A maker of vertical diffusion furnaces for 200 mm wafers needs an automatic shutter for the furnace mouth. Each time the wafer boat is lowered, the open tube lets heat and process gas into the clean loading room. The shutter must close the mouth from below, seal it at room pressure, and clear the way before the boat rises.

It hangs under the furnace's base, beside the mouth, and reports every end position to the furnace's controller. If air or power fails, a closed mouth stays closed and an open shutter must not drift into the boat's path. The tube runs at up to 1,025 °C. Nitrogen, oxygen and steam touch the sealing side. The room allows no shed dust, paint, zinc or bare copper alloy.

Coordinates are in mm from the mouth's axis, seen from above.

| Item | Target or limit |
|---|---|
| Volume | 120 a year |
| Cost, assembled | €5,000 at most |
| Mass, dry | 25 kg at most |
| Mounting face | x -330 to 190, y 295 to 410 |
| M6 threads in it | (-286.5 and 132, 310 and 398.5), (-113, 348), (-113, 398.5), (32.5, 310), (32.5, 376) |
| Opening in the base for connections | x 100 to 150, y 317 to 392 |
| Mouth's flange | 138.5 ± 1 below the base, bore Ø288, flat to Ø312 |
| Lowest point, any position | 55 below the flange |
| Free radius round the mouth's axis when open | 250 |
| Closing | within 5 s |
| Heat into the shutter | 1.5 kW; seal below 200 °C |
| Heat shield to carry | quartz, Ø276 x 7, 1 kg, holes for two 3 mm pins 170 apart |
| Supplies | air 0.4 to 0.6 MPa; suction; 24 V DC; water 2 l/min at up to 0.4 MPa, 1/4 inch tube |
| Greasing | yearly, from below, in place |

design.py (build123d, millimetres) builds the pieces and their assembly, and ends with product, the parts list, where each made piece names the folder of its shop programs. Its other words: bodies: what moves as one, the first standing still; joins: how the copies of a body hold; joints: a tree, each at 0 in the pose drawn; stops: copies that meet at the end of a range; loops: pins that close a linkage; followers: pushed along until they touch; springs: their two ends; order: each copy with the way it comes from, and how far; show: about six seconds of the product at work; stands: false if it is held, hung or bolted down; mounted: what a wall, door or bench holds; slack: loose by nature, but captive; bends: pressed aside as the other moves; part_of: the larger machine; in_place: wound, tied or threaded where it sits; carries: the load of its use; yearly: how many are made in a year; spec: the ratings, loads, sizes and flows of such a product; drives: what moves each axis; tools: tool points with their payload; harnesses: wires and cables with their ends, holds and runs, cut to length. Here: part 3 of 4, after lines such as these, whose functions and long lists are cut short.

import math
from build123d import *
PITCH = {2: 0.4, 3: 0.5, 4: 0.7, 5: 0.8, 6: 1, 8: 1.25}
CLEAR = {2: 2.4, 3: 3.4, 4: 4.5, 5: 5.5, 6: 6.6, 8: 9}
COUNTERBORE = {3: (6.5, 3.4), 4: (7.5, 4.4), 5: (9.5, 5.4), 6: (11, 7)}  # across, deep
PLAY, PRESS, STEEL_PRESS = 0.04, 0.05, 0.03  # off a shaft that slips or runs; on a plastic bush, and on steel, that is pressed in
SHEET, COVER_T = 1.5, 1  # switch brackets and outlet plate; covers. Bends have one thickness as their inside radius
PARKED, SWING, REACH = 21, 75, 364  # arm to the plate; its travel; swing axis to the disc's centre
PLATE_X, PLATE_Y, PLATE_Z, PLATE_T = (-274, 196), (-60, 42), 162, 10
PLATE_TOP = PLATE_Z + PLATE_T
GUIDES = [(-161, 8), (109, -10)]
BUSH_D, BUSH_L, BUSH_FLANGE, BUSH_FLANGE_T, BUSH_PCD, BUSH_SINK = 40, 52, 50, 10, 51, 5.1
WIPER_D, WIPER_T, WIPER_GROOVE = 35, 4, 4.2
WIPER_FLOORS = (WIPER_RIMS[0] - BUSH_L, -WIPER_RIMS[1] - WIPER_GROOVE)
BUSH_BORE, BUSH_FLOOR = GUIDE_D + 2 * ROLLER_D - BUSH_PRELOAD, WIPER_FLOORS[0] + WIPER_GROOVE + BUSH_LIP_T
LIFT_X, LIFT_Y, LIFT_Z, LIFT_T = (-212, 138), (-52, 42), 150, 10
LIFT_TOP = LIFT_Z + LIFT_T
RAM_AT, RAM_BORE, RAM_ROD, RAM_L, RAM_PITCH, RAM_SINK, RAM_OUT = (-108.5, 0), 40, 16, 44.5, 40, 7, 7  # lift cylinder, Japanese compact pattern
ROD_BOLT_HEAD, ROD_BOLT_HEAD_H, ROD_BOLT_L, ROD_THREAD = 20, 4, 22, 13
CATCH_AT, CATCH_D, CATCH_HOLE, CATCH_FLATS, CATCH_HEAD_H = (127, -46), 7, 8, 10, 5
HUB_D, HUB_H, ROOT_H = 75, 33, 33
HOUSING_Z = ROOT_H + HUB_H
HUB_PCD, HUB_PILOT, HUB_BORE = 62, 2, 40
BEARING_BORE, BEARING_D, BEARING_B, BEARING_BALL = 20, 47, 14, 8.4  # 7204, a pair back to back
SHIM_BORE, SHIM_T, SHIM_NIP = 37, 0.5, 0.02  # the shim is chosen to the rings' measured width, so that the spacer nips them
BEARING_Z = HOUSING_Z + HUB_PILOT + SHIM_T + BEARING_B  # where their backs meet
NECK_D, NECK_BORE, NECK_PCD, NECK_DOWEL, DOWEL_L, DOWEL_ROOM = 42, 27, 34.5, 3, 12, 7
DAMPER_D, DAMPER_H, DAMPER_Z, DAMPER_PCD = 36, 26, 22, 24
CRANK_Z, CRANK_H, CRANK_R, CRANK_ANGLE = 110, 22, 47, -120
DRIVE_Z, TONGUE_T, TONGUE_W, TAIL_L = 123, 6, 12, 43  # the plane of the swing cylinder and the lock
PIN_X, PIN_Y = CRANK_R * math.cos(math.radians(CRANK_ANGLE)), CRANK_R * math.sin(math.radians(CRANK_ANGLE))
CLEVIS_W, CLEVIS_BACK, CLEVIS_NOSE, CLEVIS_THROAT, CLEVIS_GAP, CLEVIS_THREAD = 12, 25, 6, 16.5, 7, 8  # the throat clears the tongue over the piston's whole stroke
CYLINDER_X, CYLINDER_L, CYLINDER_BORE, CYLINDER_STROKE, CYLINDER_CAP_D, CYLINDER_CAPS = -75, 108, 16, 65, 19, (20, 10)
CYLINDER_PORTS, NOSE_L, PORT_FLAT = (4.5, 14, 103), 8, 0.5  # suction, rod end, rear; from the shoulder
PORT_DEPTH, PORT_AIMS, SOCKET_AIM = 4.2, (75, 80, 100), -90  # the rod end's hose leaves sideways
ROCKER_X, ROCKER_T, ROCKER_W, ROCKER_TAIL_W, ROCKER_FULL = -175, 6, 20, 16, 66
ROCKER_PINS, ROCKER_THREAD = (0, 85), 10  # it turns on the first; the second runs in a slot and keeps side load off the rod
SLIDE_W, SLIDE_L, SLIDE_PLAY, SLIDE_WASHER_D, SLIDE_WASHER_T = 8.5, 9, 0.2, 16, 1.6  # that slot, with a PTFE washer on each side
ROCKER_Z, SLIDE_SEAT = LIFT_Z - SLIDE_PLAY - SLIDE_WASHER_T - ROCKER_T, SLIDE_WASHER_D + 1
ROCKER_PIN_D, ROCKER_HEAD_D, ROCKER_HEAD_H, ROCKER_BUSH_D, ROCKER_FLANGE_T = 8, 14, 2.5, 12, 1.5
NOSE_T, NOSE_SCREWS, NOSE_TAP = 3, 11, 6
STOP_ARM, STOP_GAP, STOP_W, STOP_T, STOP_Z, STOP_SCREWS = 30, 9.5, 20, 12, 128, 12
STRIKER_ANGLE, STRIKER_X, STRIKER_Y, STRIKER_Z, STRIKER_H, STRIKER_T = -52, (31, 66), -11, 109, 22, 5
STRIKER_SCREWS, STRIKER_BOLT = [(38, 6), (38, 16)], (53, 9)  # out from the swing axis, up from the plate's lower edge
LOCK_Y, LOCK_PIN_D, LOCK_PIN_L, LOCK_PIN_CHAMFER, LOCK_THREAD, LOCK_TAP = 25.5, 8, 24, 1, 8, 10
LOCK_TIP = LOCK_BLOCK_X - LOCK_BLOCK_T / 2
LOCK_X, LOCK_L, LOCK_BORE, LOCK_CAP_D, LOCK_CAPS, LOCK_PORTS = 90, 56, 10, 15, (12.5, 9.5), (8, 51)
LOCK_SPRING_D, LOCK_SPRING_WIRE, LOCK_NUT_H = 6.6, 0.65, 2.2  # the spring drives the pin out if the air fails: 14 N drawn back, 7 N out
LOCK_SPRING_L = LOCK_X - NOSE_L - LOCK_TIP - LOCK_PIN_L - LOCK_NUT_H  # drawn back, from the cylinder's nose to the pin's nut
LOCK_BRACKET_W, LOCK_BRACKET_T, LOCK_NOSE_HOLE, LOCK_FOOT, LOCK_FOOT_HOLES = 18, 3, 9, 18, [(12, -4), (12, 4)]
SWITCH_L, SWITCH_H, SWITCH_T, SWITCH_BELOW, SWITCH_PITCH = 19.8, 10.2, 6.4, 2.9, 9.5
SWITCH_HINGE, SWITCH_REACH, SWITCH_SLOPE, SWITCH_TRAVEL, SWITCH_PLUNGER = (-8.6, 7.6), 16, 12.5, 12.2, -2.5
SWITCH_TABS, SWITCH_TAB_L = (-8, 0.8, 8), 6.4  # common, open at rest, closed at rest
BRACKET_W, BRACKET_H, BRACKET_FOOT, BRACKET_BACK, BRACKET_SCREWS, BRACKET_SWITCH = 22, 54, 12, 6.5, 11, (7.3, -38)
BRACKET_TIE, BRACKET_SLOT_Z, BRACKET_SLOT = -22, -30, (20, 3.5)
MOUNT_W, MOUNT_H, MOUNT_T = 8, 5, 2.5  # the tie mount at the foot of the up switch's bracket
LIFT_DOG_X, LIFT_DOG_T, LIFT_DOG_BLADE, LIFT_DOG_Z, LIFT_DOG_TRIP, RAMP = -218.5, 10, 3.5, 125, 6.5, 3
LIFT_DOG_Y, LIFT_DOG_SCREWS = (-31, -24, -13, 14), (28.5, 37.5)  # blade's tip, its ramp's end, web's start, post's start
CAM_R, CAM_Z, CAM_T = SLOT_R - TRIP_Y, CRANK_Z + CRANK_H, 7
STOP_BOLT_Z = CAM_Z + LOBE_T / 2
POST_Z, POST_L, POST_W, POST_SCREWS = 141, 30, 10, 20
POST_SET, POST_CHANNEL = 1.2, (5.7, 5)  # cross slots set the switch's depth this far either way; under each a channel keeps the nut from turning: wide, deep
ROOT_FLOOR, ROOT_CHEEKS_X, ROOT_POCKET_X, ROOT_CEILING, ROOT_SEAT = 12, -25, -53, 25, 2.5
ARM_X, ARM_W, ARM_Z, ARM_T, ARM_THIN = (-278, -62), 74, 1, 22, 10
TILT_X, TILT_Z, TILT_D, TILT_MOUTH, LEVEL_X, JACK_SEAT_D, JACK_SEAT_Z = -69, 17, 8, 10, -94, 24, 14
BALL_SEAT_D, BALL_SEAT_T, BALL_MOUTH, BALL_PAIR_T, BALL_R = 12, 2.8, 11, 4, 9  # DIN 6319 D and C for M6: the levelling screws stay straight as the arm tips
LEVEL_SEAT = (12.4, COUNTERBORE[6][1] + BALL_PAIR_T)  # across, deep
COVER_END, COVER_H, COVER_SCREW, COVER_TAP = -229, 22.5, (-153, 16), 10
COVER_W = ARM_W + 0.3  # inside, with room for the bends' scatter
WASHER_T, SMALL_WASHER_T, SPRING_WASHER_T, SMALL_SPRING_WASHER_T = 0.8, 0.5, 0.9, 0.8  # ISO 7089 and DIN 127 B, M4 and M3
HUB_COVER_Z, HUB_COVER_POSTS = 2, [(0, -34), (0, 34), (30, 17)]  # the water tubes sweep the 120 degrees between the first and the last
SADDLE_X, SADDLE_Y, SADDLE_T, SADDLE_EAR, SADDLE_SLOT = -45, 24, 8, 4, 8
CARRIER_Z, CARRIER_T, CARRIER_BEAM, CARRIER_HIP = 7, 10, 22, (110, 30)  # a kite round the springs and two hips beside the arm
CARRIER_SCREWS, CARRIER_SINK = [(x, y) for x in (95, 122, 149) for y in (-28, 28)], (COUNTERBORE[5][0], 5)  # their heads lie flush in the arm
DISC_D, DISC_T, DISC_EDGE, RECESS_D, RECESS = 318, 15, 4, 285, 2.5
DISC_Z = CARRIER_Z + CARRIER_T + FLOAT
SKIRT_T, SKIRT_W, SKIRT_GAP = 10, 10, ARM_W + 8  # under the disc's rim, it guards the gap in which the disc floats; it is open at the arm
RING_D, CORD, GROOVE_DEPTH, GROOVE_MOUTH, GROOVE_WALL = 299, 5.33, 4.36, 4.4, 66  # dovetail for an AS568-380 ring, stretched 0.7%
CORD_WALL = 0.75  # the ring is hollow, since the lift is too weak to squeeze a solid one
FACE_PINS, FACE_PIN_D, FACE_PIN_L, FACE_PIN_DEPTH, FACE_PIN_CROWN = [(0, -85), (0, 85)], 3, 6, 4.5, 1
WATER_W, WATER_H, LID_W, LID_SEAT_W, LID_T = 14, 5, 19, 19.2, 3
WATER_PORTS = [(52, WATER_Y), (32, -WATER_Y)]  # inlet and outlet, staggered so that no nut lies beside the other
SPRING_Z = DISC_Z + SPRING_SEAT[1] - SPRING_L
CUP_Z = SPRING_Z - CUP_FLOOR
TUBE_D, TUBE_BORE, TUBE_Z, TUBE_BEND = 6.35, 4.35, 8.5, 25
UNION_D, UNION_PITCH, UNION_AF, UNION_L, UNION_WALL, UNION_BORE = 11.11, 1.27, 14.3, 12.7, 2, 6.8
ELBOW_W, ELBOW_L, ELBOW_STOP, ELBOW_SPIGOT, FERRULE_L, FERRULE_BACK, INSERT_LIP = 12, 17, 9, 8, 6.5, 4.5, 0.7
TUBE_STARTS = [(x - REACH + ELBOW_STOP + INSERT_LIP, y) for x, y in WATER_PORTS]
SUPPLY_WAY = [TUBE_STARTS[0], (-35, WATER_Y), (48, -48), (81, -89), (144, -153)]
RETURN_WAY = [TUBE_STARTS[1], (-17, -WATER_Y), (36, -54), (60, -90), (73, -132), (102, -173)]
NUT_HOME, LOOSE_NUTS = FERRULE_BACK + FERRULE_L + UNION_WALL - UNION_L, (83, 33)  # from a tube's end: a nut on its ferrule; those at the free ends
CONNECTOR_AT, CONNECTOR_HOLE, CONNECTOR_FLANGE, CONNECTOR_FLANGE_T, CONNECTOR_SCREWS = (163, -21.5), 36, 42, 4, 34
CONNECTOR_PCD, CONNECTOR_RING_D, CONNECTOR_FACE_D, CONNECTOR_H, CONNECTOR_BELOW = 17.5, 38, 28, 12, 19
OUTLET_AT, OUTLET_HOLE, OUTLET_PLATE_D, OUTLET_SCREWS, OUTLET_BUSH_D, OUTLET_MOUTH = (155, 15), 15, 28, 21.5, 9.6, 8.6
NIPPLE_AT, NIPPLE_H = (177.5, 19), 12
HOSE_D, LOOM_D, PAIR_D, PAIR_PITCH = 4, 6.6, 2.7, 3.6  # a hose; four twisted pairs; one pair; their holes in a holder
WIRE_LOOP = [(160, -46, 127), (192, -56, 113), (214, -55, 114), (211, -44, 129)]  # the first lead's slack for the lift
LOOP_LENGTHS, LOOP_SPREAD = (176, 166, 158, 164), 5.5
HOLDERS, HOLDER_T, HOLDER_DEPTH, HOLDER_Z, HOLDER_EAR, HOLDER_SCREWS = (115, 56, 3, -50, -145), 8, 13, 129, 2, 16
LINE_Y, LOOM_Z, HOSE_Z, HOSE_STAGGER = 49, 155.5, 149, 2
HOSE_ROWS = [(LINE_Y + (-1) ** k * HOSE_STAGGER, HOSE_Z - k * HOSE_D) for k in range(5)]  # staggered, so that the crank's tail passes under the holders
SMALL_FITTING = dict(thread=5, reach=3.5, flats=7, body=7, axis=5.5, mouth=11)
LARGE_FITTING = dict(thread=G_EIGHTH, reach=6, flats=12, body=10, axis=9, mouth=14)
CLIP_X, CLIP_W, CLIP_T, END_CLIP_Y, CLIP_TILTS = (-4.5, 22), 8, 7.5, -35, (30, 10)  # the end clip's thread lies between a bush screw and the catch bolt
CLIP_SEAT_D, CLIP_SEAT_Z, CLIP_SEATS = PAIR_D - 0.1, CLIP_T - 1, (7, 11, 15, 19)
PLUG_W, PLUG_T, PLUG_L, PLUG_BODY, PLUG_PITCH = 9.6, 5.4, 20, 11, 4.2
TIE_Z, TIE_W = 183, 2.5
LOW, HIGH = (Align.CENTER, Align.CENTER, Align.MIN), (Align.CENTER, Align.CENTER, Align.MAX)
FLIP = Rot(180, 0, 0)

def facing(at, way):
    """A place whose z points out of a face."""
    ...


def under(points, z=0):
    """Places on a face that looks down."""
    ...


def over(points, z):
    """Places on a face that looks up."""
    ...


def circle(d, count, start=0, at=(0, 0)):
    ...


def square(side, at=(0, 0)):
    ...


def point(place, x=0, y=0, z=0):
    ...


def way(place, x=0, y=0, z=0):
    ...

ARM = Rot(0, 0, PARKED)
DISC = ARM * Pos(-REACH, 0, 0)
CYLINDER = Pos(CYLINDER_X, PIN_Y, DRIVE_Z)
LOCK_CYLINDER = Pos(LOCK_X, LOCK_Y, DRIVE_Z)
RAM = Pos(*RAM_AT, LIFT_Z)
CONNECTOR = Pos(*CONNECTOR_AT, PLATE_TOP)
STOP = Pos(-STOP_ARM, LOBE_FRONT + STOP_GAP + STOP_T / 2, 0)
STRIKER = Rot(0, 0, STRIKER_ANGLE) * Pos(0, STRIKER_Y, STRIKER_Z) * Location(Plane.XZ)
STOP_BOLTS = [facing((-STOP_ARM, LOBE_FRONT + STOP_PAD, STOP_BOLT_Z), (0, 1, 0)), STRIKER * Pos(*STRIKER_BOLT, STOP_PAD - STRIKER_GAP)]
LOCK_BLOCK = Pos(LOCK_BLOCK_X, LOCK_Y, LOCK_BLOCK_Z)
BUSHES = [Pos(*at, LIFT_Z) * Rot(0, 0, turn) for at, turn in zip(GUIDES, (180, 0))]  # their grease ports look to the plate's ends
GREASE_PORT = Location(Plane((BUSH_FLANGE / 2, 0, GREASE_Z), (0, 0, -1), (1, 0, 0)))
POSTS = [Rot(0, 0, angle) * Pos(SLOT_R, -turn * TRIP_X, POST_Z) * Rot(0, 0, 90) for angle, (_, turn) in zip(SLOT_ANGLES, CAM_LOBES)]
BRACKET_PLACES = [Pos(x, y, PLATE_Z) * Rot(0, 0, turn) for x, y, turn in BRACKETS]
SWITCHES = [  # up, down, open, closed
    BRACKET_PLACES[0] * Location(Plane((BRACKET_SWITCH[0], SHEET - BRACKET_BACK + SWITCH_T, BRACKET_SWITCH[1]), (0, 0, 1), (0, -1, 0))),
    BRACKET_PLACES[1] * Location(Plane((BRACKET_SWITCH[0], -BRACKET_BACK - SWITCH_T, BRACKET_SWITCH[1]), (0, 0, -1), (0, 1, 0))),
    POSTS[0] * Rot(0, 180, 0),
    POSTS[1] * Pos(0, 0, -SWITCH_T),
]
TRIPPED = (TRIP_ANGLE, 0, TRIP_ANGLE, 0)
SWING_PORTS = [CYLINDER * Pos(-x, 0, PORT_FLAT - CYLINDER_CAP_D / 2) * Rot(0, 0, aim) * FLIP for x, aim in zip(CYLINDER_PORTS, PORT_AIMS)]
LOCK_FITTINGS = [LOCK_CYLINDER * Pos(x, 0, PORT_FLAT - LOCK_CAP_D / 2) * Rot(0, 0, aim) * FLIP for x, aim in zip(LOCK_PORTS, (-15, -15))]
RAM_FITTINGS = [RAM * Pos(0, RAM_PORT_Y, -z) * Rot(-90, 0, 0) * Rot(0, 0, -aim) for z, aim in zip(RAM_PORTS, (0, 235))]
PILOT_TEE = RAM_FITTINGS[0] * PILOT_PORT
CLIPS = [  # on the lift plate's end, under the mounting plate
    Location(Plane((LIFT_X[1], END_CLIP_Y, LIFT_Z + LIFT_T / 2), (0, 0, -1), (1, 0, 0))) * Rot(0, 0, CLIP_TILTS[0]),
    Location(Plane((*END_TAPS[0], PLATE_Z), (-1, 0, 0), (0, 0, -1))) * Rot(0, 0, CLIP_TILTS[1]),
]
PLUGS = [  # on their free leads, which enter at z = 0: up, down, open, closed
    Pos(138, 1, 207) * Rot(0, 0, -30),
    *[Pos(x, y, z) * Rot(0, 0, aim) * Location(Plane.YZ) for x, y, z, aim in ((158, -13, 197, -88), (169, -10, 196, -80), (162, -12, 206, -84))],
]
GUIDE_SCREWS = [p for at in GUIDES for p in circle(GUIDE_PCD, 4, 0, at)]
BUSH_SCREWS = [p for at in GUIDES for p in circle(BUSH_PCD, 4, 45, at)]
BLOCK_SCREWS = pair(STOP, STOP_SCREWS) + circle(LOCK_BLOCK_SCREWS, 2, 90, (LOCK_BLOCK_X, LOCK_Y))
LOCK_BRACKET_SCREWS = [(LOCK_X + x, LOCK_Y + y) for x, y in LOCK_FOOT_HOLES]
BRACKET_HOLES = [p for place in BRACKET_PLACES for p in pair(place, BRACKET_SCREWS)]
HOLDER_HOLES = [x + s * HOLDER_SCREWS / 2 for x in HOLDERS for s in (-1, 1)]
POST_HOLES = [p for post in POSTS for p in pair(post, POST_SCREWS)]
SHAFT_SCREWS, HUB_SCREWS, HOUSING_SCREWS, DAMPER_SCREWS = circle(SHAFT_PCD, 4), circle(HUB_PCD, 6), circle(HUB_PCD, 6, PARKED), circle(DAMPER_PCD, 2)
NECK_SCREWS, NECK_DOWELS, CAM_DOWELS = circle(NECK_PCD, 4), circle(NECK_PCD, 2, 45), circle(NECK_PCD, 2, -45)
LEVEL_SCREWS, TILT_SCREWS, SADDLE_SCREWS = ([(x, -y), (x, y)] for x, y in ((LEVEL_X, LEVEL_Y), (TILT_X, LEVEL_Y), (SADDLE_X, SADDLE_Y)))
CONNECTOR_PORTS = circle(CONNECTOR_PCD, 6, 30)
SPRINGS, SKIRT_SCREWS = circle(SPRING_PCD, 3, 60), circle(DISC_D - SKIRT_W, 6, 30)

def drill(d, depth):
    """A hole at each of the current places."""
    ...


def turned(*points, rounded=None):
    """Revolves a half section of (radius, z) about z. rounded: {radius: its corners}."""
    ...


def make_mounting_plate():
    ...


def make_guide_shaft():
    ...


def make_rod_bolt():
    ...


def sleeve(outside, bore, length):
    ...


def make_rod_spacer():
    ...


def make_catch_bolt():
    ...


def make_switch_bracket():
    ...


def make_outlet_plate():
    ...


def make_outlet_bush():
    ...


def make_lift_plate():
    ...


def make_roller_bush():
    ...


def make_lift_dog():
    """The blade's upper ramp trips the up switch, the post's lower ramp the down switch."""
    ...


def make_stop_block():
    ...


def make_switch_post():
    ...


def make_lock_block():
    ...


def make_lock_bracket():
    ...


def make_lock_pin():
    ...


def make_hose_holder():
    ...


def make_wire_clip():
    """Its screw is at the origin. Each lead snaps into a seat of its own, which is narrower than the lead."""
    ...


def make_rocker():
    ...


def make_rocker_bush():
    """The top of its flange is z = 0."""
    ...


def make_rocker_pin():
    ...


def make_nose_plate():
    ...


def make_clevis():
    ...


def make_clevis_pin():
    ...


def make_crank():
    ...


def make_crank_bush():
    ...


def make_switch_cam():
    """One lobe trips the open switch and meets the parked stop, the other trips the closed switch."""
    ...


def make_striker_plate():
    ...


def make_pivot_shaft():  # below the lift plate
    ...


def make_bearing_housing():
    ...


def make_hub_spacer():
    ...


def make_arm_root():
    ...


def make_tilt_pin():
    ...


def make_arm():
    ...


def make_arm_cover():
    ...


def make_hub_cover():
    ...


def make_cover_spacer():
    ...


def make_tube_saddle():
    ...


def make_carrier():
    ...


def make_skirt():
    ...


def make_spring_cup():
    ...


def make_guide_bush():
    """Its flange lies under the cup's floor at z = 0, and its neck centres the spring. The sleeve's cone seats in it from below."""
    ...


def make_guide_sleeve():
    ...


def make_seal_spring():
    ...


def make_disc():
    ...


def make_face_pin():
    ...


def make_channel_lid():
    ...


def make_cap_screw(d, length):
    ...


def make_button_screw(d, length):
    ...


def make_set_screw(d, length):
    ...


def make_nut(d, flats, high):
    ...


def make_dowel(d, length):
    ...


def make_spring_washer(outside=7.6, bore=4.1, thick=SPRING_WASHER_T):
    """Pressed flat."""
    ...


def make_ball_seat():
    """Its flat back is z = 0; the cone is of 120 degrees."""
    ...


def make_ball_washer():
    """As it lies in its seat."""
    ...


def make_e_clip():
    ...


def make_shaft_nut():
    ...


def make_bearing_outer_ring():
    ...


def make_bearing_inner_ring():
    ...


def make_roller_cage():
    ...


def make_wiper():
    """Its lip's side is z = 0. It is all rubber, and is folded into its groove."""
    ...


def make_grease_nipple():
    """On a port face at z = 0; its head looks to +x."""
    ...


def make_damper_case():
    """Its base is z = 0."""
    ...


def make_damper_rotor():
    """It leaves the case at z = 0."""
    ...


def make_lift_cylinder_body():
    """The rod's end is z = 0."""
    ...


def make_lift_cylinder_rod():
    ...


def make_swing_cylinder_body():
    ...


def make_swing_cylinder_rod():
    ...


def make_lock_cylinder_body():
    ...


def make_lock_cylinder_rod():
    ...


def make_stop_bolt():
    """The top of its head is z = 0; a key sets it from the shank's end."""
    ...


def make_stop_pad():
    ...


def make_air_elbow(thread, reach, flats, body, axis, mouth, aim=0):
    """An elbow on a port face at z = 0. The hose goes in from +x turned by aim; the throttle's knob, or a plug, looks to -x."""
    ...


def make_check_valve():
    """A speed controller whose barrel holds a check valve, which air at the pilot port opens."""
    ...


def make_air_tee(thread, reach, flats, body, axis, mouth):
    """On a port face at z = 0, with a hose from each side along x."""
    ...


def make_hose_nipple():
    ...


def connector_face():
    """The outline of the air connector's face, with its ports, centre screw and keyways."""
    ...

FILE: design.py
def make_connector_body():
    r, top = CONNECTOR_FACE_D / 2, CONNECTOR_H - 1
    with BuildPart() as body:
        with BuildSketch():
            RectangleRounded(CONNECTOR_FLANGE, CONNECTOR_FLANGE, 4)
        extrude(amount=CONNECTOR_FLANGE_T)
        Cylinder(CONNECTOR_HOLE / 2 - 0.5, PLATE_T - 0.5, align=HIGH)
        with BuildSketch():  # collar and keys
            Circle(CONNECTOR_RING_D / 2 - 1.5)
            Circle(CONNECTOR_RING_D / 2 - 2.2, mode=Mode.SUBTRACT)
            with Locations((-r - 0.5, 0)):
                SlotOverall(5.6, 4.6)
            with Locations((r + 0.5, -3.5), (r + 0.5, 3.5)):
                Rectangle(4.6, 2.6)
        extrude(amount=top)
        extrude(connector_face(), top - 1)
        with Locations(*CONNECTOR_PORTS):
            Cylinder(3.5, CONNECTOR_BELOW, align=HIGH)
            Hole(1.25)
        with Locations(*under(CONNECTOR_PORTS, -CONNECTOR_BELOW)):
            drill(HOSE_D, 6)
        with Locations(*square(CONNECTOR_SCREWS)):
            Hole(CLEAR[3] / 2)
    return body.part


def make_connector_face():
    with BuildPart() as face:
        extrude(connector_face(), 1)
        fillet(face.edges().group_by(Axis.Z)[-1], 0.4)
        with Locations((0, 0, 1)):  # rivets
            with GridLocations(11.5, 20, 2, 2):
                drill(2, 0.4)
        with Locations((0, 0, 0.3)):  # centre screw
            Cylinder(3.2, 2, align=HIGH)
            Box(5, 1, 1, align=HIGH, mode=Mode.SUBTRACT)
    return face.part


def make_connector_ring():
    """Threaded for the plug's coupling nut."""
    r, high = CONNECTOR_RING_D / 2, CONNECTOR_H - CONNECTOR_FLANGE_T
    with BuildPart() as ring:
        turned((r - 1.5, 0), (r - 0.6, 0), *[(r - 0.6 * (k % 2), 2 + 0.5 * k) for k in range(1, 12)], (r - 0.6, high), (r - 1.5, high))
    return ring.part


def make_o_ring():
    with BuildPart() as ring:
        Torus(RING_D / 2, CORD / 2)
        Torus(RING_D / 2, CORD / 2 - CORD_WALL, mode=Mode.SUBTRACT)
    return ring.part


def make_water_elbow():
    """The tube's axis is x; the weld spigot points up."""
    rise = DISC_Z - TUBE_Z
    with BuildPart() as elbow:
        Box(ELBOW_W, ELBOW_W, ELBOW_W)
        chamfer(elbow.edges().filter_by(Axis.X), 1.5)
        Cylinder(5, rise, align=LOW)
        Cylinder(ELBOW_SPIGOT / 2, rise + LID_T, align=LOW)
        with Locations(facing((ELBOW_L, 0, 0), (1, 0, 0))):
            Cylinder(UNION_D / 2, ELBOW_L - ELBOW_W / 2, align=HIGH)
            Cone(3.4, 4.2, ELBOW_L - ELBOW_STOP - INSERT_LIP - FERRULE_BACK, align=HIGH, mode=Mode.SUBTRACT)
            drill(TUBE_D + 0.1, ELBOW_L - ELBOW_STOP)
            drill(4.8, ELBOW_L + 2.4)
        with Locations((0, 0, rise + LID_T)):
            drill(4.6, rise + LID_T)
    return elbow.part


def water_tube(points):
    with BuildPart() as tube:
        with BuildLine() as path:
            FilletPolyline(*points, radius=TUBE_BEND)
        with BuildSketch(Plane((*points[0], 0), z_dir=(1, 0, 0))):
            Circle(TUBE_D / 2)
            Circle(TUBE_BORE / 2, mode=Mode.SUBTRACT)
        sweep(path=path.wire())
    return tube.part


def make_supply_tube():
    return water_tube(SUPPLY_WAY)


def make_return_tube():
    return water_tube(RETURN_WAY)


def make_tube_nut():
    """Its mouth is z = 0."""
    with BuildPart() as nut:
        add(make_nut(UNION_BORE, UNION_AF, UNION_L))
        with Locations(FLIP):
            drill(UNION_D, UNION_L - UNION_WALL)
    return nut.part


def make_ferrule():
    """Front and back ferrule, as swaged together; the nose is z = 0."""
    with BuildPart() as ferrule:
        turned((TUBE_D / 2, 0), (3.4, 0), (4.6, 4.2), (4.6, 4.8), (3.9, 4.8), (3.9, 5.4), (4.6, 5.4), (4.6, FERRULE_L), (TUBE_D / 2, FERRULE_L))
    return ferrule.part


def make_tube_insert():
    with BuildPart() as insert:
        turned((1.7, -INSERT_LIP), (3.1, -INSERT_LIP), (3.1, 0), (TUBE_BORE / 2, 0), (TUBE_BORE / 2, 13), (1.7, 13))
    return insert.part


# ---------------------------------------------------------------- bought: switches and wiring


def make_switch_case():
    """A broad side lies on z = 0, the origin between the fixing holes, the lever toward +y."""
    top = SWITCH_H - SWITCH_BELOW
    with BuildPart() as case:
        with Locations((0, top - SWITCH_H / 2)):
            Box(SWITCH_L, SWITCH_H, SWITCH_T, align=LOW)
        chamfer(case.edges().filter_by(Axis.Z), 0.4)
        with GridLocations(SWITCH_PITCH, 0, 2, 1):
            Hole(1.15)
        with Locations((SWITCH_PLUNGER, top - 1.4, SWITCH_T / 2)):
            Box(2.9, 2.8, 2.1, mode=Mode.SUBTRACT)
        with Locations((*SWITCH_HINGE, SWITCH_T / 2)):
            Cylinder(0.65, 3.8, mode=Mode.SUBTRACT)
    return case.part


def make_switch_lever():
    foot = SWITCH_H - SWITCH_BELOW - 1
    plunger = (SWITCH_PLUNGER - SWITCH_HINGE[0]) * math.tan(math.radians(SWITCH_SLOPE)) + SWITCH_HINGE[1] - 0.1 - foot
    with BuildPart() as lever:
        with Locations(Location((*SWITCH_HINGE, SWITCH_T / 2), (0, 0, SWITCH_SLOPE))):
            Cylinder(0.6, 3.6)
            Box(SWITCH_REACH, 0.3, 3.6, align=(Align.MIN, Align.CENTER, Align.CENTER))
            with Locations((SWITCH_REACH, 2, -1.65), (SWITCH_REACH, 2, 1.65)):
                Box(2, 4.3, 0.3)
            with Locations((SWITCH_REACH, 3.4, 0)):  # roller
                Cylinder(2.4, 3)
                Cylinder(0.6, 4)
        with Locations(facing((SWITCH_PLUNGER, foot, SWITCH_T / 2), (0, 1, 0))):
            Cylinder(1, plunger, align=LOW)
    return lever.part


def make_switch_tab():
    with BuildPart() as tab:
        Box(0.5, SWITCH_TAB_L, 3.2, align=(Align.CENTER, Align.MAX, Align.CENTER))
        with Locations(facing((0, 2.2 - SWITCH_TAB_L, 0), (1, 0, 0))):
            Hole(0.8)
    return tab.part


def make_switch_plug():
    """The wires enter at z = 0."""
    with BuildPart() as plug:
        Box(PLUG_W, PLUG_T, PLUG_BODY, align=LOW)
        with GridLocations(PLUG_PITCH, 0, 2, 1):
            Box(3.6, 3.6, PLUG_L, align=LOW)
            Box(3.4, 3.4, PLUG_BODY - 3, align=LOW, mode=Mode.SUBTRACT)
            Box(2.2, 2.2, PLUG_L, align=LOW, mode=Mode.SUBTRACT)
        with BuildSketch(Plane.YZ):  # latch
            with Locations((PLUG_T / 2, 0)):
                Polygon((0, 7), (1.2, 7), (1.2, 2), (2.2, 2), (2.2, 16), (1.2, 16), (0.2, 14.5), (1.2, 14.5), (1.2, 9), (0, 9), align=None)
        extrude(amount=1.7, both=True)
    return plug.part


def make_cable_tie():
    with BuildPart() as tie:
        add(sleeve(LOOM_D + 2, LOOM_D, TIE_W))
        with Locations((-LOOM_D / 2, 0, TIE_W / 2)):
            Box(4.5, 4, 4.5, align=(Align.MAX, Align.CENTER, Align.CENTER))
        fillet(tie.edges().group_by(Axis.X)[0], 1)
    return tie.part


def make_tie_mount():
    """Its adhesive back is z = 0."""
    with BuildPart() as mount:
        with BuildSketch():
            RectangleRounded(MOUNT_W, MOUNT_H, 0.5)
        extrude(amount=MOUNT_T)
        with Locations((0, 0, 0.8)):
            Box(MOUNT_W, TIE_W + 0.3, 1, align=LOW, mode=Mode.SUBTRACT)
            with GridLocations(2.2, 0, 3, 1):
                Box(1.2, TIE_W + 0.3, MOUNT_T, align=LOW, mode=Mode.SUBTRACT)
    return mount.part


def tube_end(points):
    """The free end of a water tube, z pointing back along it."""
    (x0, y0), (x1, y1) = points[-2:]
    return ARM * Location(Plane((x1, y1, TUBE_Z), (y1 - y0, x0 - x1, 0), (x0 - x1, y0 - y1, 0)))


if __name__ == "__main__":
    cap = {size: make_cap_screw(*size) for size in [(2, 10), (3, 8), (3, 10), (3, 12), (3, 14), (4, 10), (4, 12), (4, 14), (4, 16), (4, 35), (5, 10), (5, 12), (5, 14), (5, 20), (5, 45), (6, 25), (6, 55)]}
    button = {size: make_button_screw(*size) for size in [(3, 8), (3, 16), (5, 25)]}
    guide_shaft, roller_bush, roller_cage, switch_bracket, hose_holder = make_guide_shaft(), make_roller_bush(), make_roller_cage(), make_switch_bracket(), make_hose_holder()
    outer_ring, inner_ring, wiper, small_elbow = make_bearing_outer_ring(), make_bearing_inner_ring(), make_wiper(), make_air_elbow(**SMALL_FITTING)
    switch_case, switch_lever, switch_tab, hose_nipple = make_switch_case(), make_switch_lever(), make_switch_tab(), make_hose_nipple()
    water_elbow, tube_nut, ferrule, tube_insert = make_water_elbow(), make_tube_nut(), make_ferrule(), make_tube_insert()

    bearings = [Pos(0, 0, BEARING_Z), Pos(0, 0, BEARING_Z) * FLIP]
    stop_nuts = [STOP * facing((0, STOP_T / 2, STOP_BOLT_Z), (0, 1, 0)), STRIKER * Pos(*STRIKER_BOLT, STRIKER_T)]
    levers = [place * Pos(*SWITCH_HINGE) * Rot(0, 0, -turn) * Pos(*SWITCH_HINGE).inverse() for place, turn in zip(SWITCHES, TRIPPED)]
    switch_holes = circle(SWITCH_PITCH, 2)
    fixed_ends = [ARM * Location(Plane.YZ.offset(x)) * Pos(y, TUBE_Z) for x, y in TUBE_STARTS]
    free_ends = [tube_end(SUPPLY_WAY), tube_end(RETURN_WAY)]
    nuts_back = (NUT_HOME, NUT_HOME, *LOOSE_NUTS)
    along_x, lift_middle = Location(Plane.YZ), LIFT_Z + LIFT_T / 2

    cover_seats = [ARM * facing((COVER_SCREW[0], s * (COVER_W / 2 + COVER_T), COVER_SCREW[1]), (0, s, 0)) for s in (-1, 1)]
    washer, small_washer, slide_washer = sleeve(9, 4.3, WASHER_T), sleeve(7, 3.2, SMALL_WASHER_T), sleeve(SLIDE_WASHER_D, 8.4, SLIDE_WASHER_T)
    connector_seats = over(square(CONNECTOR_SCREWS, CONNECTOR_AT), PLATE_TOP + CONNECTOR_FLANGE_T + SMALL_WASHER_T)
    outlet_seats = over(circle(OUTLET_SCREWS, 2, 0, OUTLET_AT), PLATE_TOP + SHEET)
    rocker_pins = [(ROCKER_X + x, PIN_Y) for x in ROCKER_PINS]
    level_seats = [ARM * place for place in under(LEVEL_SCREWS, ARM_Z + LEVEL_SEAT[1])]

    assembly = Compound(children=[
        Pos(0, 0, PLATE_Z) * make_mounting_plate(),  # Mounting plate-1
        *[place * guide_shaft for place in over(GUIDES, PLATE_Z)],  # Guide shaft
        *[place * cap[4, 12] for place in over(GUIDE_SCREWS, PLATE_TOP - COUNTERBORE[4][1])],  # Guide shaft screw
        Pos(*RAM_AT, PLATE_TOP - ROD_BOLT_HEAD_H) * make_rod_bolt(),  # Rod bolt-1
        RAM * Pos(0, 0, RAM_OUT) * make_rod_spacer(),  # Rod spacer-1
        RAM * make_lift_cylinder_rod(),  # Lift cylinder rod-1
        Pos(*CATCH_AT, PLATE_Z) * make_catch_bolt(),  # Catch bolt-1
        *[place * switch_bracket for place in BRACKET_PLACES],  # Switch bracket
        *[place * small_washer for place in under(BRACKET_HOLES, PLATE_Z - SHEET)],  # Switch bracket washer
        *[place * cap[3, 10] for place in under(BRACKET_HOLES, PLATE_Z - SHEET - SMALL_WASHER_T)],  # Switch bracket screw
        BRACKET_PLACES[0] * Location(Plane.XZ.offset(BRACKET_BACK)) * Pos(0, MOUNT_H / 2 - BRACKET_H) * make_tie_mount(),  # Tie mount-1
        CONNECTOR * make_connector_body(),  # Air connector body-1
        CONNECTOR * Pos(0, 0, CONNECTOR_H - 2) * make_connector_face(),  # Air connector face-1
        CONNECTOR * Pos(0, 0, CONNECTOR_FLANGE_T) * make_connector_ring(),  # Air connector ring-1
        *[CONNECTOR * place * small_washer for place in over(square(CONNECTOR_SCREWS), CONNECTOR_FLANGE_T)],  # Connector washer
        *[place * make_spring_washer(6.2, 3.1, SMALL_SPRING_WASHER_T) for place in connector_seats + outlet_seats],  # Small spring washer
        *[place * Pos(0, 0, SMALL_SPRING_WASHER_T) * cap[3, 12] for place in connector_seats],  # Connector screw
        Pos(*OUTLET_AT, PLATE_TOP) * make_outlet_plate(),  # Outlet plate-1
        Pos(*OUTLET_AT, PLATE_TOP + SHEET) * make_outlet_bush(),  # Outlet bush-1
        *[place * Pos(0, 0, SMALL_SPRING_WASHER_T) * cap[3, 8] for place in outlet_seats],  # Outlet screw
        *[place * hose_nipple for place in over([NIPPLE_AT], PLATE_TOP) + under([NIPPLE_AT], PLATE_Z)],  # Suction nipple

        Pos(0, 0, LIFT_Z) * make_lift_plate(),  # Lift plate-1
        *[place * roller_bush for place in BUSHES],  # Roller bush
        *[place * Pos(0, 0, BUSH_FLOOR) * roller_cage for place in BUSHES],  # Roller cage
        *[place * Pos(0, 0, floor + WIPER_T) * FLIP * wiper for floor in WIPER_FLOORS for place in BUSHES],  # Wiper
        *[place * GREASE_PORT * make_grease_nipple() for place in BUSHES],  # Grease nipple
        *[place * cap[5, 14] for place in under(BUSH_SCREWS, LIFT_Z - BUSH_FLANGE_T + BUSH_SINK)],  # Roller bush screw
        RAM * make_lift_cylinder_body(),  # Lift cylinder body-1
        *[RAM * place * cap[5, 45] for place in under(square(RAM_PITCH), RAM_SINK - RAM_L)],  # Lift cylinder screw
        RAM_FITTINGS[0] * make_check_valve(),  # Pilot check valve-1
        PILOT_TEE * make_air_tee(**SMALL_FITTING),  # Pilot tee-1
        RAM_FITTINGS[1] * make_air_elbow(**LARGE_FITTING),  # Lift speed controller-1
        Pos(LIFT_DOG_X, 0, LIFT_DOG_Z) * make_lift_dog(),  # Lift dog-1
        *[facing((LIFT_DOG_X - LIFT_DOG_T, y, lift_middle), (-1, 0, 0)) * cap[4, 16] for y in LIFT_DOG_SCREWS],  # Lift dog screw
        STOP * Pos(0, 0, STOP_Z) * make_stop_block(),  # Stop block-1
        *[place * make_stop_bolt() for place in STOP_BOLTS],  # Stop bolt
        *[place * make_stop_pad() for place in STOP_BOLTS],  # Stop pad
        *[place * make_nut(5, 8, 2.5) for place in stop_nuts],  # Stop nut
        *[place * cap[4, 12] for place in over(BLOCK_SCREWS, LIFT_TOP - COUNTERBORE[4][1])],  # Block screw
        LOCK_BLOCK * make_lock_block(),  # Lock block-1
        Pos(LOCK_X, LOCK_Y, LIFT_Z) * make_lock_bracket(),  # Lock bracket-1
        *[place * cap[3, 8] for place in under(LOCK_BRACKET_SCREWS, LIFT_Z - LOCK_BRACKET_T)],  # Lock bracket screw
        LOCK_CYLINDER * Rot(0, 0, 180) * make_lock_cylinder_body(),  # Lock cylinder body-1
        LOCK_CYLINDER * Rot(0, 0, 180) * make_lock_cylinder_rod(),  # Lock cylinder rod-1
        LOCK_CYLINDER * Pos(-LOCK_BRACKET_T, 0, 0) * along_x * FLIP * make_nut(8, 13, 4),  # Lock cylinder nut-1
        Pos(LOCK_TIP, LOCK_Y, DRIVE_Z) * along_x * make_lock_pin(),  # Lock pin-1
        Pos(LOCK_TIP + LOCK_PIN_L, LOCK_Y, DRIVE_Z) * along_x * make_nut(4, 7, LOCK_NUT_H),  # Lock pin nut-1
        facing((LOCK_X - NOSE_L, LOCK_Y, DRIVE_Z), (-1, 0, 0)) * sleeve(LOCK_SPRING_D, LOCK_SPRING_D - 2 * LOCK_SPRING_WIRE, LOCK_SPRING_L),  # Lock spring-1
        *[place * small_elbow for place in LOCK_FITTINGS],  # Lock speed controller
        *[Pos(x, LIFT_Y[1], HOLDER_Z) * hose_holder for x in HOLDERS],  # Hose holder
        *[facing((x, LIFT_Y[1] + HOLDER_EAR, lift_middle), (0, 1, 0)) * button[3, 8] for x in HOLDER_HOLES],  # Hose holder screw
        *[place * make_wire_clip() for place in CLIPS],  # Wire clip
        *[place * Pos(0, 0, CLIP_T) * cap[4, 14] for place in CLIPS],  # Wire clip screw
        Pos(*OUTLET_AT, TIE_Z) * make_cable_tie(),  # Cable tie-1
        *[place * make_switch_plug() for place in PLUGS],  # Switch plug

        *[place * switch_case for place in SWITCHES],  # Switch case
        *[place * switch_lever for place in levers],  # Switch lever
        *[place * Pos(x, -SWITCH_BELOW, SWITCH_T / 2) * switch_tab for place in SWITCHES for x in SWITCH_TABS],  # Switch tab
        *[switch * place * cap[2, 10] for switch in SWITCHES[:2] for place in under(switch_holes)],  # Lift switch screw
        *[switch * place * make_nut(2, 4, 1.6) for switch in SWITCHES[:2] for place in over(switch_holes, SWITCH_T + SHEET)],  # Lift switch nut
        *[SWITCHES[2] * place * cap[2, 10] for place in over(switch_holes, SWITCH_T)],  # Swing switch screw
        *[SWITCHES[3] * place * cap[2, 10] for place in under(switch_holes)],  # Swing switch screw
        *[place * make_switch_post() for place in POSTS],  # Switch post
        *[place * cap[3, 14] for place in over(POST_HOLES, LIFT_TOP - COUNTERBORE[3][1])],  # Switch post screw
        *[post * place * Rot(0, 0, 90) * make_nut(3, 5.5, 2.4) for post in POSTS for place in under(circle(POST_SCREWS, 2, 180), POST_CHANNEL[1])],  # Switch post nut

        Pos(ROCKER_X, PIN_Y, ROCKER_Z) * make_rocker(),  # Rocker-1
        Pos(ROCKER_X, PIN_Y, LIFT_TOP - ROCKER_HEAD_H) * make_rocker_bush(),  # Rocker bush-1
        *[place * make_rocker_pin() for place in over(rocker_pins, LIFT_TOP - ROCKER_HEAD_H)],  # Rocker pin
        *[place * make_nut(6, 10, 3) for place in under(rocker_pins, ROCKER_Z)],  # Rocker nut
        *[place * slide_washer for place in over(rocker_pins[1:], ROCKER_Z + ROCKER_T) + under(rocker_pins[1:], LIFT_TOP - ROCKER_HEAD_H)],  # Slide washer
        CYLINDER * along_x * make_nose_plate(),  # Nose plate-1
        *[Pos(CYLINDER_X + NOSE_T, PIN_Y + s * NOSE_SCREWS / 2, ROCKER_Z + ROCKER_T / 2) * along_x * cap[3, 8] for s in (-1, 1)],  # Nose plate screw
        CYLINDER * make_swing_cylinder_body(),  # Swing cylinder body-1
        CYLINDER * make_swing_cylinder_rod(),  # Swing cylinder rod-1
        CYLINDER * Pos(NOSE_T, 0, 0) * along_x * make_nut(10, 16, 5),  # Swing cylinder nut-1
        SWING_PORTS[0] * small_elbow,  # Suction elbow-1
        SWING_PORTS[1] * make_air_elbow(**SMALL_FITTING, aim=SOCKET_AIM),  # Swivel speed controller-1
        SWING_PORTS[2] * small_elbow,  # Swing speed controller-1
        Pos(PIN_X, PIN_Y, DRIVE_Z) * make_clevis(),  # Clevis-1
        Pos(PIN_X - CLEVIS_BACK, PIN_Y, DRIVE_Z) * along_x * FLIP * make_nut(5, 8, 4.7),  # Clevis nut-1
        Pos(PIN_X, PIN_Y, DRIVE_Z + CLEVIS_W / 2) * make_clevis_pin(),  # Clevis pin-1
        Pos(PIN_X, PIN_Y, DRIVE_Z - CLEVIS_W / 2 - 0.12) * Rot(0, 0, 90) * FLIP * make_e_clip(),  # Clevis clip-1

        Pos(0, 0, LIFT_Z) * make_pivot_shaft(),  # Pivot shaft-1
        *[place * cap[5, 20] for place in over(SHAFT_SCREWS, LIFT_TOP)],  # Pivot shaft screw
        *[place * inner_ring for place in bearings],  # Bearing inner ring
        *[place * outer_ring for place in bearings],  # Bearing outer ring
        Pos(0, 0, HOUSING_Z + HUB_PILOT) * sleeve(BEARING_D - 2 * PLAY, SHIM_BORE, SHIM_T),  # Bearing shim-1
        Pos(0, 0, BEARING_Z - BEARING_B) * FLIP * make_shaft_nut(),  # Shaft nut-1
        Pos(0, 0, HOUSING_Z) * make_bearing_housing(),  # Bearing housing-1
        Pos(0, 0, CRANK_Z) * make_crank(),  # Crank-1
        Pos(PIN_X, PIN_Y, DRIVE_Z - TONGUE_T / 2) * make_crank_bush(),  # Crank bush-1
        *[place * make_dowel(NECK_DOWEL, DOWEL_L) for place in over(NECK_DOWELS, CRANK_Z - DOWEL_L / 2)],  # Crank dowel
        *[place * make_dowel(NECK_DOWEL, DOWEL_L) for place in over(CAM_DOWELS, CAM_Z - DOWEL_L / 2)],  # Cam dowel
        Pos(0, 0, CAM_Z) * make_switch_cam(),  # Switch cam-1
        *[place * cap[4, 35] for place in over(NECK_SCREWS, CAM_Z + CAM_T)],  # Crank screw
        STRIKER * make_striker_plate(),  # Striker plate-1
        *[STRIKER * place * washer for place in over(STRIKER_SCREWS, STRIKER_T)],  # Striker washer
        *[STRIKER * place * cap[4, 12] for place in over(STRIKER_SCREWS, STRIKER_T + WASHER_T)],  # Striker screw
        ARM * Pos(0, 0, ROOT_H) * make_hub_spacer(),  # Hub spacer-1

        ARM * make_arm_root(),  # Arm root-1
        ARM * Pos(0, 0, DAMPER_Z) * make_damper_case(),  # Damper case-1
        Pos(0, 0, DAMPER_Z + DAMPER_H) * make_damper_rotor(),  # Damper rotor-1
        *[ARM * place * cap[5, 12] for place in under(DAMPER_SCREWS, ROOT_FLOOR + COUNTERBORE[5][1])],  # Damper screw
        *[ARM * place * cap[6, 55] for place in under(HUB_SCREWS, ROOT_FLOOR + COUNTERBORE[6][1])],  # Hub screw
        ARM * Pos(0, 0, ARM_Z) * make_arm(),  # Arm-1
        ARM * facing((TILT_X, 0, TILT_Z), (0, 1, 0)) * make_tilt_pin(),  # Tilt pin-1
        *[ARM * place * make_set_screw(5, 10) for place in under(TILT_SCREWS, TILT_Z - (TILT_D - PLAY) / 2 - 10)],  # Tilt pin screw
        *[place * make_ball_seat() for place in level_seats],  # Conical seat
        *[place * make_ball_washer() for place in level_seats],  # Spherical washer
        *[place * Pos(0, 0, BALL_PAIR_T) * cap[6, 25] for place in level_seats],  # Levelling screw
        ARM * Pos(LEVEL_X, 0, ROOT_CEILING - 16) * FLIP * make_set_screw(8, 16),  # Jack screw-1
        ARM * Pos(LEVEL_X, 0, JACK_SEAT_Z) * FLIP * make_nut(8, 13, 4),  # Jack nut-1
        ARM * make_arm_cover(),  # Arm cover-1
        *[place * washer for place in cover_seats],  # Arm cover washer
        *[place * Pos(0, 0, WASHER_T) * make_spring_washer() for place in cover_seats],  # Spring washer
        *[place * Pos(0, 0, WASHER_T + SPRING_WASHER_T) * cap[4, 10] for place in cover_seats],  # Arm cover screw
        ARM * Pos(0, 0, HUB_COVER_Z) * make_hub_cover(),  # Hub cover-1
        *[ARM * place * make_cover_spacer() for place in over(HUB_COVER_POSTS, HUB_COVER_Z + COVER_T)],  # Cover spacer
        *[ARM * place * button[3, 16] for place in under(HUB_COVER_POSTS, HUB_COVER_Z)],  # Hub cover screw
        ARM * Pos(SADDLE_X, 0, ROOT_FLOOR) * make_tube_saddle(),  # Tube saddle-1
        *[ARM * place * cap[3, 10] for place in under(SADDLE_SCREWS, ROOT_FLOOR - SADDLE_EAR)],  # Tube saddle screw

        DISC * Pos(0, 0, CARRIER_Z) * make_carrier(),  # Carrier-1
        *[DISC * place * cap[5, 10] for place in under(CARRIER_SCREWS, ARM_Z + CARRIER_SINK[1])],  # Carrier screw
        *[DISC * place * make_spring_cup() for place in over(SPRINGS, CUP_Z)],  # Spring cup
        *[DISC * place * make_guide_bush() for place in over(SPRINGS, CUP_Z)],  # Guide bush
        *[DISC * place * make_seal_spring() for place in over(SPRINGS, SPRING_Z)],  # Seal spring
        *[DISC * place * make_guide_sleeve() for place in over(SPRINGS, SPRING_Z)],  # Guide sleeve
        *[DISC * place * button[5, 25] for place in under(SPRINGS, SPRING_Z)],  # Disc screw
        DISC * Pos(0, 0, DISC_Z) * make_disc(),  # Disc-1
        DISC * Pos(0, 0, DISC_Z) * make_channel_lid(),  # Channel lid-1
        DISC * Pos(0, 0, DISC_Z - SKIRT_T) * make_skirt(),  # Skirt-1
        *[DISC * place * cap[3, 12] for place in under(SKIRT_SCREWS, DISC_Z - SKIRT_T + COUNTERBORE[3][1])],  # Skirt screw
        DISC * Pos(0, 0, DISC_Z + DISC_T - GROOVE_DEPTH + CORD / 2) * make_o_ring(),  # O-ring-1
        *[DISC * place * make_face_pin() for place in over(FACE_PINS, DISC_Z + DISC_T - RECESS - FACE_PIN_DEPTH)],  # Face pin
        *[DISC * place * water_elbow for place in over(WATER_PORTS, TUBE_Z)],  # Water elbow
        ARM * Pos(0, 0, TUBE_Z) * make_supply_tube(),  # Supply tube-1
        ARM * Pos(0, 0, TUBE_Z) * make_return_tube(),  # Return tube-1
        *[end * Pos(0, 0, back) * tube_nut for end, back in zip(fixed_ends + free_ends, nuts_back)],  # Tube nut
        *[end * Pos(0, 0, FERRULE_BACK) * ferrule for end in fixed_ends + free_ends],  # Ferrule
        *[end * tube_insert for end in fixed_ends + free_ends],  # Tube insert
    ])


def copies(name, last=1, first=1):
    return [f"{name}-{k}" for k in range(first, last + 1)]


def ones(*names):
    return [f"{name}-1" for name in names]


def made(material, finish, *names):
    return {name: {"folder": name.lower().replace(" ", "_"), "material": material, "finish": finish} for name in names}


def standard(size, *names, steel=304):
    return {name: {"bought": size, "material": f"stainless steel {steel}", "finish": "stainless steel"} for name in names}


def unit(name, material, finish, grams, *threads):
    return {"bought": name, "material": material, "finish": finish, "grams": grams, **({"threads": list(threads)} if threads else {})}


def thread(male, d, start, end, pitch=None):
    """From start to end, each a point or a place on the piece's z."""
    start, end = (p if isinstance(p, (list, tuple)) else (0, 0, p) for p in (start, end))
    return {"male": male, "d": d, "pitch": pitch or PITCH[d], "from": list(start), "to": list(end)}


def port_threads(ports, cap_d):
    return [thread(False, 5, (-x, 0, PORT_FLAT - cap_d / 2), (-x, 0, PORT_FLAT - cap_d / 2 + PORT_DEPTH)) for x in ports]


def put(names, direction=None, travel=60):
    return {"put": names, **({"from": list(direction), "travel": travel} if direction else {})}


def group(name, *steps):
    return {"group": name, "steps": list(steps)}


def switch_parts(k):
    return [f"Switch case-{k}", *copies("Switch tab", 3 * k, 3 * k - 2)]


def fit_switch(k, screws, side):
    direction = way(SWITCHES[k - 1], z=side)
    return [put([*switch_parts(k), f"Switch lever-{k}"], direction, 20), put(screws, direction, 20)]


def fit_stop(k):
    """The bolt goes in from its pad's side, the lock nut onto its other end."""
    return [put([f"Stop bolt-{k}", f"Stop pad-{k}"], way(STOP_BOLTS[k - 1], z=-1)), put([f"Stop nut-{k}"], way(STOP_BOLTS[k - 1], z=1))]


def dress_tube(name, k, points):
    """Nuts, ferrules and inserts go onto both ends of a water tube."""
    ends = ((k, way(ARM, -1)), (k + 2, way(tube_end(points), z=-1)))
    return group(name.lower(), put(ones(name)), *[put([f"{piece}-{n}"], direction, 110) for n, direction in ends for piece in ("Tube nut", "Ferrule", "Tube insert")])


def hose_end(copy, place, x=0, z=0, out=(0, 0, 1)):
    return {"on": copy, "by": "fitting", "at": point(place, x, 0, z), "out": way(place, *out)}


def elbow_end(copy, place, size=SMALL_FITTING):
    return hose_end(copy, place, size["mouth"], size["axis"], RIGHT)


def connector_port(k):
    return hose_end("Air connector body-1", CONNECTOR * under(CONNECTOR_PORTS, -CONNECTOR_BELOW)[k - 1])


def holders(count, y, z):
    """The first hose holders from the connector's end, as holds, and the run through them."""
    holds = {f"holder {k}": {"by": f"Hose holder-{k}", "at": [x, y, z], "along": RIGHT} for k, x in enumerate(HOLDERS[:count], 1)}
    spans = [a - b for a, b in zip(HOLDERS, HOLDERS[1:])] + [None]
    return holds, [item for hold in zip(holds, spans) for item in hold][:-1]


def hose(name, source, fitting, lead_in, row=0, count=0, lead_out=()):
    """From its source through a slack loop and one row of the holders to a cylinder. A lead is a length, then points."""
    holds, along_plate = holders(count, *HOSE_ROWS[row])
    return {"name": name, "ends": {"source": source, "cylinder": fitting}, "holds": holds,
            "runs": [["source", *lead_in, *along_plate, *lead_out, "cylinder"]],
            "cables": [{"kind": "white PU hose", "d": HOSE_D, "from": "source", "to": "cylinder"}]}

def switch_lead(k, lead_in, count, tail):
    """A twisted pair from a switch's common and make tabs along the lift plate, through a slack loop and the outlet to its plug."""
    name, switch, plug = SWITCH_NAMES[k - 1], SWITCHES[k - 1], PLUGS[k - 1]
    (u, v), (x, y) = square(PAIR_PITCH)[k - 1], square(PAIR_D, OUTLET_AT)[k - 1]
    tabs = [point(switch, tab, -SWITCH_BELOW - SWITCH_TAB_L, SWITCH_T / 2) for tab in SWITCH_TABS[:2]]
    holds, along_plate = holders(count, LINE_Y + u, LOOM_Z + v)
    for n, (hold, clip) in enumerate(zip(("lift clip", "frame clip"), CLIPS), 1):
        holds[hold] = {"by": f"Wire clip-{n}", "at": point(clip, CLIP_SEATS[k - 1], 0, CLIP_SEAT_Z), "along": way(clip, y=1)}
    if "bracket" in lead_in:
        side = (SHEET + PAIR_D / 2, -PAIR_D / 2)[k - 1]  # the lead is tied on the face that carries its switch
        holds["bracket"] = {"tie": f"Switch bracket-{k}", "at": point(BRACKET_PLACES[k - 1], BRACKET_SWITCH[0], side - BRACKET_BACK, BRACKET_TIE), "along": UP}
    corner = [103 + round(u), [LIFT_X[1] - 4 + u, LINE_Y - 2 + u, LOOM_Z + v], [LIFT_X[1] + 4 + u, 30, LOOM_Z + v]]
    loop = [LOOP_LENGTHS[k - 1], *[[a - LOOP_SPREAD * (k - 1), b, c] for a, b, c in WIRE_LOOP]]
    outlet = [tail, [x + 17, y - 5, PLATE_Z - 9], [x + 4, y - 1, PLATE_Z - 7], *[[x, y, z] for z in (PLATE_Z + 4, PLATE_TOP + 4, TIE_Z + TIE_W)]]
    return {
        "name": f"{name.capitalize()} lead",
        "ends": {"switch": {"on": f"Switch case-{k}", "by": "solder", "at": [(a + b) / 2 for a, b in zip(*tabs)], "pins": {"1": tabs[0], "2": tabs[1]},
                            "out": way(switch, y=-1)},
                 "plug": {"on": f"Switch plug-{k}", "drawn": f"Switch plug-{k}", "by": "Mini-Fit 2", "at": point(plug), "out": way(plug, z=-1), "row": way(plug, y=1),
                          "fitted_in_place": True, "keyed": "a numbered label on each"}},
        "holds": holds,
        "runs": [{"via": ["switch", *lead_in, *along_plate[::-1], *corner, "lift clip", *loop, "frame clip", *outlet, "plug"], "cover": "twisted"}],
        "wires": [[net, f"plug.{pin}", f"switch.{pin}", "AWG20 PTFE black", 0.01] for pin, net in enumerate(("+24V", name.split()[0].upper()), 1)],
    }


UP, DOWN, LEFT, RIGHT, FRONT, BACK = (0, 0, 1), (0, 0, -1), (-1, 0, 0), (1, 0, 0), (0, -1, 0), (0, 1, 0)
SWITCH_NAMES = ("up switch", "down switch", "open switch", "closed switch")
HOSE_HOLDERS, HOSE_HOLDER_SCREWS = copies("Hose holder", len(HOLDERS)), copies("Hose holder screw", len(HOLDER_HOLES))
AIR, AIR_MOST = 0.5, 0.6  # MPa
LIFT_AREA = math.pi / 4 * (RAM_BORE**2 - RAM_ROD**2)
SWING_AREA = math.pi / 4 * (CYLINDER_BORE**2 - 5**2)
SWING_MOMENT = SWING_AREA * CRANK_R / 1000 * abs(math.sin(math.radians(CRANK_ANGLE + SWING)))  # pulling, at the crank's worst angle
LOCK_AREA = math.pi / 4 * (LOCK_BORE**2 - 4**2)
LIFT_CYLINDER = "compact air cylinder 40 x 15, inside thread M8"
SWING_CYLINDER = "round air cylinder 16 x 65, clean-room type with suction port"
PIN_CYLINDER = "round air cylinder 10 x 10"
DAMPER = "sealed rotary vane damper 36 x 26, both ways, 110 deg, 6 N m s/rad, 10 N m at most"
BEARING = "angular contact bearing 7204, 20 x 47 x 14, 40 deg"
SWITCH = "roller-lever limit switch 19.8 x 10.2 x 6.4, change-over, gold contacts 30 V 0.1 A, solder tabs"
MULTI_CONNECTOR = "pneumatic multi-connector socket, 6 x 4 mm tube, panel flange"
STOP_BOLT = "stop bolt M5 x 18 with urethane pad 10 x 6, Shore 90 A"
CONTROLLER = unit("elbow speed controller M5, 4 mm tube, meter-out, 10 bar", "brass", "nickel", 6, thread(True, 5, 0, -SMALL_FITTING["reach"]))
WATER_TUBE = {"material": "PFA", "finish": "clear", "tube": TUBE_D, "flexible": True}

pieces = {
    **made("aluminium 6061-T6", "anodised aluminium", "Mounting plate", "Lift plate", "Lift dog", "Switch post", "Switch cam", "Lock block", "Hub spacer", "Arm"),
    **made("aluminium 5052-H32", "anodised aluminium", "Hub cover"),
    **made("stainless steel 304", "stainless steel", "Rod bolt", "Rod spacer", "Catch bolt", "Switch bracket", "Outlet plate", "Stop block", "Lock bracket", "Lock pin",
           "Rocker", "Rocker pin", "Nose plate", "Clevis", "Clevis pin", "Bearing housing", "Crank", "Striker plate",
           "Arm root", "Tilt pin", "Arm cover", "Cover spacer", "Carrier", "Skirt", "Spring cup", "Guide sleeve", "Seal spring"),
    **made("stainless steel 17-4PH", "stainless steel", "Pivot shaft"),  # the sealed disc bends it with 66 N m
    **made("stainless steel 440C", "ground steel", "Guide shaft"),
    **made("stainless steel 440C", "stainless steel", "Roller bush"),
    **made("stainless steel 316L", "stainless steel", "Disc", "Channel lid", "Face pin"),
    **made("PEEK", "#b8a88a plastic", "Rocker bush", "Crank bush", "Guide bush"),
    **made("acetal (POM)", "white plastic", "Outlet bush", "Hose holder", "Wire clip", "Tube saddle"),
    **standard("ISO4762 M2x10", "Lift switch screw", "Swing switch screw"),
    **standard("ISO4762 M3x8", "Outlet screw", "Lock bracket screw", "Nose plate screw"),
